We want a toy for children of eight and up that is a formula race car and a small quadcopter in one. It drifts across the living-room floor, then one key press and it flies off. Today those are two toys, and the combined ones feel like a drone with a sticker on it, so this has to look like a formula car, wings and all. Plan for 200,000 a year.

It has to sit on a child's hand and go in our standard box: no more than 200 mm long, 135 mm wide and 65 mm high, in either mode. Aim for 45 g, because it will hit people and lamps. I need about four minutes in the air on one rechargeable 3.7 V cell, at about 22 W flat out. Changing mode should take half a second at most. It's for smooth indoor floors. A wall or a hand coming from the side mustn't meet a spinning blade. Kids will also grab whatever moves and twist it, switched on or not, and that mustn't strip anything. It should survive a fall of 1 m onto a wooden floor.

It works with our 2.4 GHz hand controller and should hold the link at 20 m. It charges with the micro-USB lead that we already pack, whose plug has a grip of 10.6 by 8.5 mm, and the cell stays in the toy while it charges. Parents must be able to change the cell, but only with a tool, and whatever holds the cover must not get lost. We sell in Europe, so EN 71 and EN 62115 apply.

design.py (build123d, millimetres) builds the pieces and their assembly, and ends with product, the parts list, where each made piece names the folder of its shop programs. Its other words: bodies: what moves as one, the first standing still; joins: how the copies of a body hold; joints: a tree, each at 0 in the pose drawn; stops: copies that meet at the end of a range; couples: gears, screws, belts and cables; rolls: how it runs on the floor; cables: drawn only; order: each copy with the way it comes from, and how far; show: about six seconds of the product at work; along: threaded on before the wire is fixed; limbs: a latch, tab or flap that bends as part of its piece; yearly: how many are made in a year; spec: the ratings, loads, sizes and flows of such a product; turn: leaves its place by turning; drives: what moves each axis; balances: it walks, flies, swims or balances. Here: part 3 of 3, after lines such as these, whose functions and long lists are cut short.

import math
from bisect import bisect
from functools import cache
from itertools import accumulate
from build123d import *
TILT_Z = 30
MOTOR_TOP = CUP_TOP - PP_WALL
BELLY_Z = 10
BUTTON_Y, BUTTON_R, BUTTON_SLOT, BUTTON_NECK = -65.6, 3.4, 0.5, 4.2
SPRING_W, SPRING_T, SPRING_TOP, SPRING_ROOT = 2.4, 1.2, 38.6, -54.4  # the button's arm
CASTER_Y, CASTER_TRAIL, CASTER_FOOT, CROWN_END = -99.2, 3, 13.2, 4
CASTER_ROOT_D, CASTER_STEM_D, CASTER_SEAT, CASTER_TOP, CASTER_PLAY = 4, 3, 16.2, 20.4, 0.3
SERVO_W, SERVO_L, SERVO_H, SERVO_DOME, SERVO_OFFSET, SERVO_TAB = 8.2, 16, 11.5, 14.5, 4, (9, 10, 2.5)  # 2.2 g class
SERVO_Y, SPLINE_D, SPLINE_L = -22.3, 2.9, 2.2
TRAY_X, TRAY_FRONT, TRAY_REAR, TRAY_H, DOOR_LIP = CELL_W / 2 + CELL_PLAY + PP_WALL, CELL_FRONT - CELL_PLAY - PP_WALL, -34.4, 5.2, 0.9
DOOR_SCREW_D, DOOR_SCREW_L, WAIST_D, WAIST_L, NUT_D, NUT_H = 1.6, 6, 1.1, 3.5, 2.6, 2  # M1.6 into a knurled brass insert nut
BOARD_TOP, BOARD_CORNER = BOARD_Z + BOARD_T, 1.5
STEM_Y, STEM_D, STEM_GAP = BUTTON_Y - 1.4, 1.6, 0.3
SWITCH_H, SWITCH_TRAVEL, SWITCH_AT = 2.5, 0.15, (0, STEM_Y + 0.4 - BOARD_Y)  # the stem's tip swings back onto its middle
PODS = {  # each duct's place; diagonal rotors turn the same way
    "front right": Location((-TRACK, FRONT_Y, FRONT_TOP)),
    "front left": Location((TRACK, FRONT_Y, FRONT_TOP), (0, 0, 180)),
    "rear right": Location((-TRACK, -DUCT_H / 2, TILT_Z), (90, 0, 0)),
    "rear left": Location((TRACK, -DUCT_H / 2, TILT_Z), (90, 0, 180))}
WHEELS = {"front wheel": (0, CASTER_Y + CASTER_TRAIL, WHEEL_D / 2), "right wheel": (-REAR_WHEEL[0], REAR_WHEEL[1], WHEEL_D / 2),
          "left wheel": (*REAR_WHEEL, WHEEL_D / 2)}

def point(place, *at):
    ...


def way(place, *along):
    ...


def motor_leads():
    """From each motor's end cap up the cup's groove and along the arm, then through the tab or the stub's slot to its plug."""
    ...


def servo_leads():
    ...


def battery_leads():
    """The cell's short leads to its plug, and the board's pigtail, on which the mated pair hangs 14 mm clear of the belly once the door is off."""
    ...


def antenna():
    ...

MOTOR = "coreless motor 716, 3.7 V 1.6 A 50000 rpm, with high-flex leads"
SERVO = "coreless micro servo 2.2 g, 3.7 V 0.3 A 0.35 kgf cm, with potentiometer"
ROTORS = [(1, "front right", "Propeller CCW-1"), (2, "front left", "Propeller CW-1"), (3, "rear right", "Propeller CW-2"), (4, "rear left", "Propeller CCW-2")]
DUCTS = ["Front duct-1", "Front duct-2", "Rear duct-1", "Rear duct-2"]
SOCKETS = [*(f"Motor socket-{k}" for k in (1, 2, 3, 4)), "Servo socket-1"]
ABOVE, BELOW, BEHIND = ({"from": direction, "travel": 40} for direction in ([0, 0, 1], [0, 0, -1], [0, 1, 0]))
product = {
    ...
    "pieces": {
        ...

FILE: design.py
        # two motors are timed for each direction; they stand under one name, and the winding's mass with the can
        "Motor": {"bought": MOTOR, "finish": "chrome", "material": "steel", "grams": 2.63},
        "Motor shaft": {"bought": MOTOR, "finish": "steel", "material": "steel", "grams": 0.07},
        "Servo": {"bought": SERVO, "finish": "black plastic", "material": "ABS", "grams": 2.1},
        "Servo output": {"bought": SERVO, "finish": "white plastic", "material": "acetal (POM)", "grams": 0.1},
        "Battery": {"bought": "lithium polymer cell 702030, 3.7 V 300 mAh 30C, with 10 A protection board and thermistor", "finish": "aluminium", "grams": 7.5},
        "Motor socket": {"bought": "Pico-EZmate 1.2 mm header, 2 poles, 3 A", "finish": "black plastic", "material": "PA6", "grams": 0.03},
        "Motor plug": {"bought": "Pico-EZmate 1.2 mm plug, 2 poles, 3 A", "finish": "white plastic", "material": "PA6", "grams": 0.03},
        "Servo socket": {"bought": "PicoBlade 1.25 mm header, 3 poles", "finish": "white plastic", "material": "PA6", "grams": 0.07},
        "Servo plug": {"bought": "PicoBlade 1.25 mm plug, 3 poles", "finish": "white plastic", "material": "PA6", "grams": 0.05},
        "Battery socket": {"bought": "BT2.0 socket on a pigtail, 2 poles, 1 mm gold pins, 9 A", "finish": "white plastic", "material": "PA6", "grams": 0.13},
        "Battery plug": {"bought": "BT2.0 plug, 2 poles, 9 A", "finish": "white plastic", "material": "PA6", "grams": 0.12},
        "Charge socket": {"bought": "micro-USB B socket, upright, 5 V 1.8 A", "finish": "steel", "material": "steel", "grams": 0.25},
        "Wheel pin": {"bought": "knurled axle pin 1 x 6", "finish": "steel", "material": "steel", "grams": 0.037},
        "Screw": {"bought": "TAPPING 1.4x4"},
        "Long screw": {"bought": "TAPPING 1.4x6"},
        "Flange screw": {"bought": "flange-head tapping screw 1.4 x 4", "finish": "zinc steel", "material": "steel", "grams": 0.11,
                         "threads": [{"male": True, "d": 1.4, "pitch": -0.63, "from": [0, 0, 0], "to": [0, 0, -4]}]},
        "Door screw": {"bought": "captive pan-head screw M1.6 x 6 with waisted shank", "finish": "zinc steel", "material": "steel", "grams": 0.13,
                       "threads": [{"male": True, "d": DOOR_SCREW_D, "pitch": 0.35, "from": [0, 0, -WAIST_L], "to": [0, 0, -DOOR_SCREW_L]}]},
        "Door nut": {"bought": "INSERT M1.6x2"},
    },
    "bodies": {
        "body": [],
        # the sector leaves the shaft's angle only while the saver spring gives, and stands in the same body
        "rear pods": ["Cross shaft-1", "Sector-1", "Saver spring-1", "Rear duct-1", "Rear duct-2", "Motor-3", "Motor-4",
                      "Grille-3", "Grille-4", "Screw-13", "Screw-14", "Screw-15", "Screw-16"],
        "servo output": ["Servo output-1", "Pinion-1"],
        **{f"{pod} rotor": [f"Motor shaft-{k}", prop] for k, pod, prop in ROTORS},
        "caster": ["Caster fork-1", "Wheel pin-1", "Flange screw-1"],
        **{name: [f"Wheel-{k}"] for k, name in enumerate(WHEELS, 1)},
    },
    "joins": [
        *[[f"Motor-{k}", duct, "press"] for k, duct in enumerate(DUCTS, 1)],
        *[[f"Motor shaft-{k}", prop, "press"] for k, _, prop in ROTORS],
        ["Rear duct-1", "Cross shaft-1", "press"], ["Rear duct-2", "Cross shaft-1", "press"],
        ["Pinion-1", "Servo output-1", "press"],
        ["Wheel pin-1", "Caster fork-1", "press"], ["Wheel pin-2", "Chassis-1", "press"], ["Wheel pin-3", "Chassis-1", "press"],
        ["Door nut-1", "Chassis-1", "press"],
        *[[socket_copy, "Board-1", "solder"] for socket_copy in (*SOCKETS, "Charge socket-1")],
        # plugged in, and pulled by hand
        *[[socket_copy.replace("socket", "plug"), socket_copy, "press"] for socket_copy in (*SOCKETS, "Battery socket-1")],
    ],
    "joints": [
        {"name": "tilt", "type": "hinge", "on": "body", "moves": "rear pods", "at": [0, 0, TILT_Z], "axis": [-1, 0, 0], "range": [0, 90]},
        # the servo runs 10 degrees past each stop, so that the saver spring holds the lug on it; here it only follows
        {"name": "servo", "type": "hinge", "on": "body", "moves": "servo output", "at": [0, SERVO_Y + SERVO_DOME, TILT_Z], "axis": [0, 1, 0]},
        *[{"name": f"{pod} rotor", "type": "hinge", "on": "body" if "front" in pod else "rear pods", "moves": f"{pod} rotor",
           "at": point(PODS[pod], 0, 0, MOTOR_TOP), "axis": way(PODS[pod], 0, 0, 1 if "CCW" in prop else -1)} for _, pod, prop in ROTORS],
        {"name": "caster", "type": "hinge", "on": "body", "moves": "caster", "at": [0, CASTER_Y, CASTER_SEAT], "axis": [0, 0, 1]},
        *[{"name": name, "type": "hinge", "on": "caster" if "front" in name else "body", "moves": name, "at": list(at), "axis": [1, 0, 0]}
          for name, at in WHEELS.items()],
    ],
    "stops": [{"joint": "tilt", "at": at, "between": ["Cross shaft-1", half]} for at, half in ((0, "Shell-1"), (90, "Chassis-1"))],
    "couples": [{"follows": "servo", "drive": "tilt", "ratio": 1, "between": ["Pinion-1", "Sector-1"]}],
    "limbs": [{"name": "power button", "of": "Button-1", "at": [0, SPRING_ROOT, SPRING_TOP - SPRING_T / 2], "axis": [1, 0, 0],
               "range": [0, round(math.degrees((STEM_GAP + SWITCH_TRAVEL) / (SPRING_ROOT - STEM_Y)), 1)],
               "box": [[-BUTTON_R - 0.1, BUTTON_Y - BUTTON_R - 0.1, BOARD_TOP], [BUTTON_R + 0.1, SPRING_ROOT, 44]]}],
    "drives": [
        # the saver spring passes 0.010 N m before it gives, and 0.018 at most; the servo stalls at 0.034, or 0.027 behind the gears on a spent cell
        {"joint": "tilt", "by": ["Servo-1", "Servo output-1"], "rated": 0.01, "peak": 0.018, "speed": 600, "brake": False},
        # the speed is the unloaded one; a rotor hovers at 25,200 rpm on 0.00067 N m (0.96 A), and gives 0.2 N at 31,000 rpm on 0.001 (1.5 A);
        # with the cell's sag, the four lift 1.6 times the weight when it is full, and 1.3 times at 3.7 V, before the grilles' drag
        *[{"joint": f"{pod} rotor", "by": [f"Motor-{k}", f"Motor shaft-{k}"], "rated": 0.001, "peak": 0.0015, "speed": 300000, "brake": False}
          for k, pod, _ in ROTORS],
    ],
    # no wheel is driven: the rear rotors push the car, and steer it by unequal thrust
    "rolls": {"along": [0, -1, 0], "wheels": [[name, f"Wheel-{k}"] for k, name in enumerate(WHEELS, 1)]},
    "balances": True,  # it flies; on the floor it stands on its three wheels
    # Rails: VBAT, 3.7 V (3.3 to 4.2) from the protected cell, 6 A at full throttle and 8.8 A at most, by the 9 A plug and its 22 AWG pigtail (J1);
    #   +3V0, 50 mA, from the regulator U5, for controller U1, motion sensor U2, barometer U3 and radio U4, all on the board;
    #   VUSB, 5 V 0.3 A, from the micro-USB socket in the belly (J8) to the charger U6, so that the cell stays in; U1 then keeps the motors off.
    # Rotor motors, 1.5 A each and 2.1 A at their peak: VBAT and a low-side MOSFET (Q1 to Q4, 5 A) with a flyback diode, by a pair of 28 AWG leads
    #   and a 3 A plug (J2 to J5); red and blue leads on the clockwise motors, white and black on the others.
    #   The rear pairs run through the stubs' slots and wind on their noses; the leads are high-flex wire of 40 strands of 0.05 mm.
    #   U1 reads each motor's current at a 20 milliohm shunt (R21 to R24), ramps the starts, and stops all four when a blocked one takes 2.5 A for 20 ms.
    # Tilt servo, 0.3 A, with its own potentiometer and driver: VBAT through Q5, which is on only while +3V0 is, ground, and a pulse from U1,
    #   by three leads and a plug (J6).
    # Power button SW1: it enables U5 and U1 holds it on; a long press lets go, the gates fall to their pull-downs, and all drives stop.
    # Antenna: a quarter-wave wire from U4's pad. There are no brakes and no fan.
    "cables": [*motor_leads(), *servo_leads(), *battery_leads(), antenna()],
    "order": [
        {"put": ["Chassis-1"]},
        {"put": ["Door nut-1"], **ABOVE},  # set hot, before any lead is near
        {"put": ["Wheel-2", "Wheel-3"], **BELOW},
        {"put": ["Wheel pin-2"], "from": [-1, 0, 0], "travel": 20},
        {"put": ["Wheel pin-3"], "from": [1, 0, 0], "travel": 20},
        {"group": "caster", "steps": [{"put": ["Caster fork-1"]}, {"put": ["Wheel-1"], **BELOW}, {"put": ["Wheel pin-1"], "from": [1, 0, 0], "travel": 10}]},
        {"put": ["@caster"], **BELOW},
        {"put": ["Flange screw-1"], **ABOVE},
        # propeller, upper grille and its two screws go on at the bench, where a driver has room
        *[{"group": f"{pod} pod", "steps": [
            {"put": [duct]}, {"put": [f"Motor-{k}", f"Motor shaft-{k}"], "from": way(PODS[pod], 0, 0, -1), "travel": 32},
            *({"put": put, "from": way(PODS[pod], 0, 0, 1), "travel": 12}
              for put in ([prop], [f"Grille-{k}"], [f"Screw-{2 * k + 7}", f"Screw-{2 * k + 8}"]))]}
          for (k, pod, prop), duct in zip(ROTORS, DUCTS)],
        {"group": "servo", "steps": [{"put": ["Servo-1", "Servo output-1"]}, {"put": ["Pinion-1"], "from": [0, 1, 0], "travel": 8}]},
        # the shaft is greased first; a jig spreads the spring's legs and keeps the servo in mesh; the motors come with their plugs on, and their leads are laid into open slots
        {"group": "tilt drive", "steps": [
            {"put": ["Cross shaft-1"]},
            {"put": ["Saver spring-1"], "from": [-1, 0, 0], "travel": 18},
            {"put": ["Sector-1"], "from": [-1, 0, 0], "travel": 18},
            {"put": ["@rear right pod"], "from": [-1, 0, 0], "travel": 12},
            {"put": ["@rear left pod"], "from": [1, 0, 0], "travel": 12},
            {"put": ["@servo"], "from": [0, -1, 0], "travel": 25}]},
        {"put": ["@tilt drive"], **ABOVE},
        {"put": ["@front right pod"], **ABOVE},
        {"put": ["@front left pod"], **ABOVE},
        {"put": ["Screw-1", "Screw-2"], **ABOVE},
        {"put": ["Barometer foam-1"], **ABOVE},
        {"group": "board", "steps": [{"put": ["Board-1"]}, {"put": SOCKETS, **ABOVE}, {"put": ["Charge socket-1"], **BELOW}]},
        {"put": ["@board"], **ABOVE},
        {"put": ["Screw-3", "Screw-4", "Screw-5"], **ABOVE},
        {"put": [socket_copy.replace("socket", "plug") for socket_copy in SOCKETS], **ABOVE},
        {"group": "top", "steps": [{"put": ["Shell-1"]}, {"put": ["Canopy-1"], **ABOVE}, {"put": ["Button-1"], **BELOW}, {"put": ["Long screw-2"], **BELOW}]},
        {"put": ["@top"], **ABOVE},
        {"put": ["Screw-7", "Screw-8"], **BELOW},
        {"put": ["Front wing-1"], **BELOW},
        {"put": ["Long screw-1"], **BELOW},
        {"put": ["Tail fairing-1"], **BEHIND},
        {"put": ["Rear wing-1"], **BEHIND},
        {"put": ["Screw-6"], **BEHIND},

        # the socket hangs out of the belly on the board's pigtail, and the plug on the cell's leads: they are mated outside, and laid in the door
        {"group": "battery plugs", "steps": [{"put": ["Battery socket-1"]}, {"put": ["Battery plug-1"], "from": [1, 0, 0], "travel": 10}]},
        {"group": "battery", "steps": [{"put": ["Battery door-1"]}, {"put": ["Battery-1"], **ABOVE}, {"put": ["@battery plugs"], **ABOVE}]},
        {"put": ["@battery"], "turn": {"at": [0, TRAY_REAR, BELLY_Z], "axis": [1, 0, 0], "angle": 15}, "path": [[0, -3.9, -1], [0, 0, -12]]},
        {"put": ["Door screw-1"], **BELOW},  # the first time, it cuts its way through the door's collar
    ],
    "show": [
        {"move": {"roll": 120, "rear right rotor": 1440, "rear left rotor": 1440}, "seconds": 1.6},
        {"move": {"tilt": 90}, "seconds": 1},
        {"move": {f"{pod} rotor": 2520 + 1440 * ("rear" in pod) for pod in PODS}, "seconds": 2, "steady": True},
        {"move": {"tilt": 0}, "seconds": 1},
        {"move": {"roll": 200, "rear right rotor": 5040, "rear left rotor": 5040}, "seconds": 1.2},
    ],
    "spec": {"grams": 45, "size": [120, 179, 58.4], "volts": 3.7, "watts": 22, "run_hours": 0.07},
}
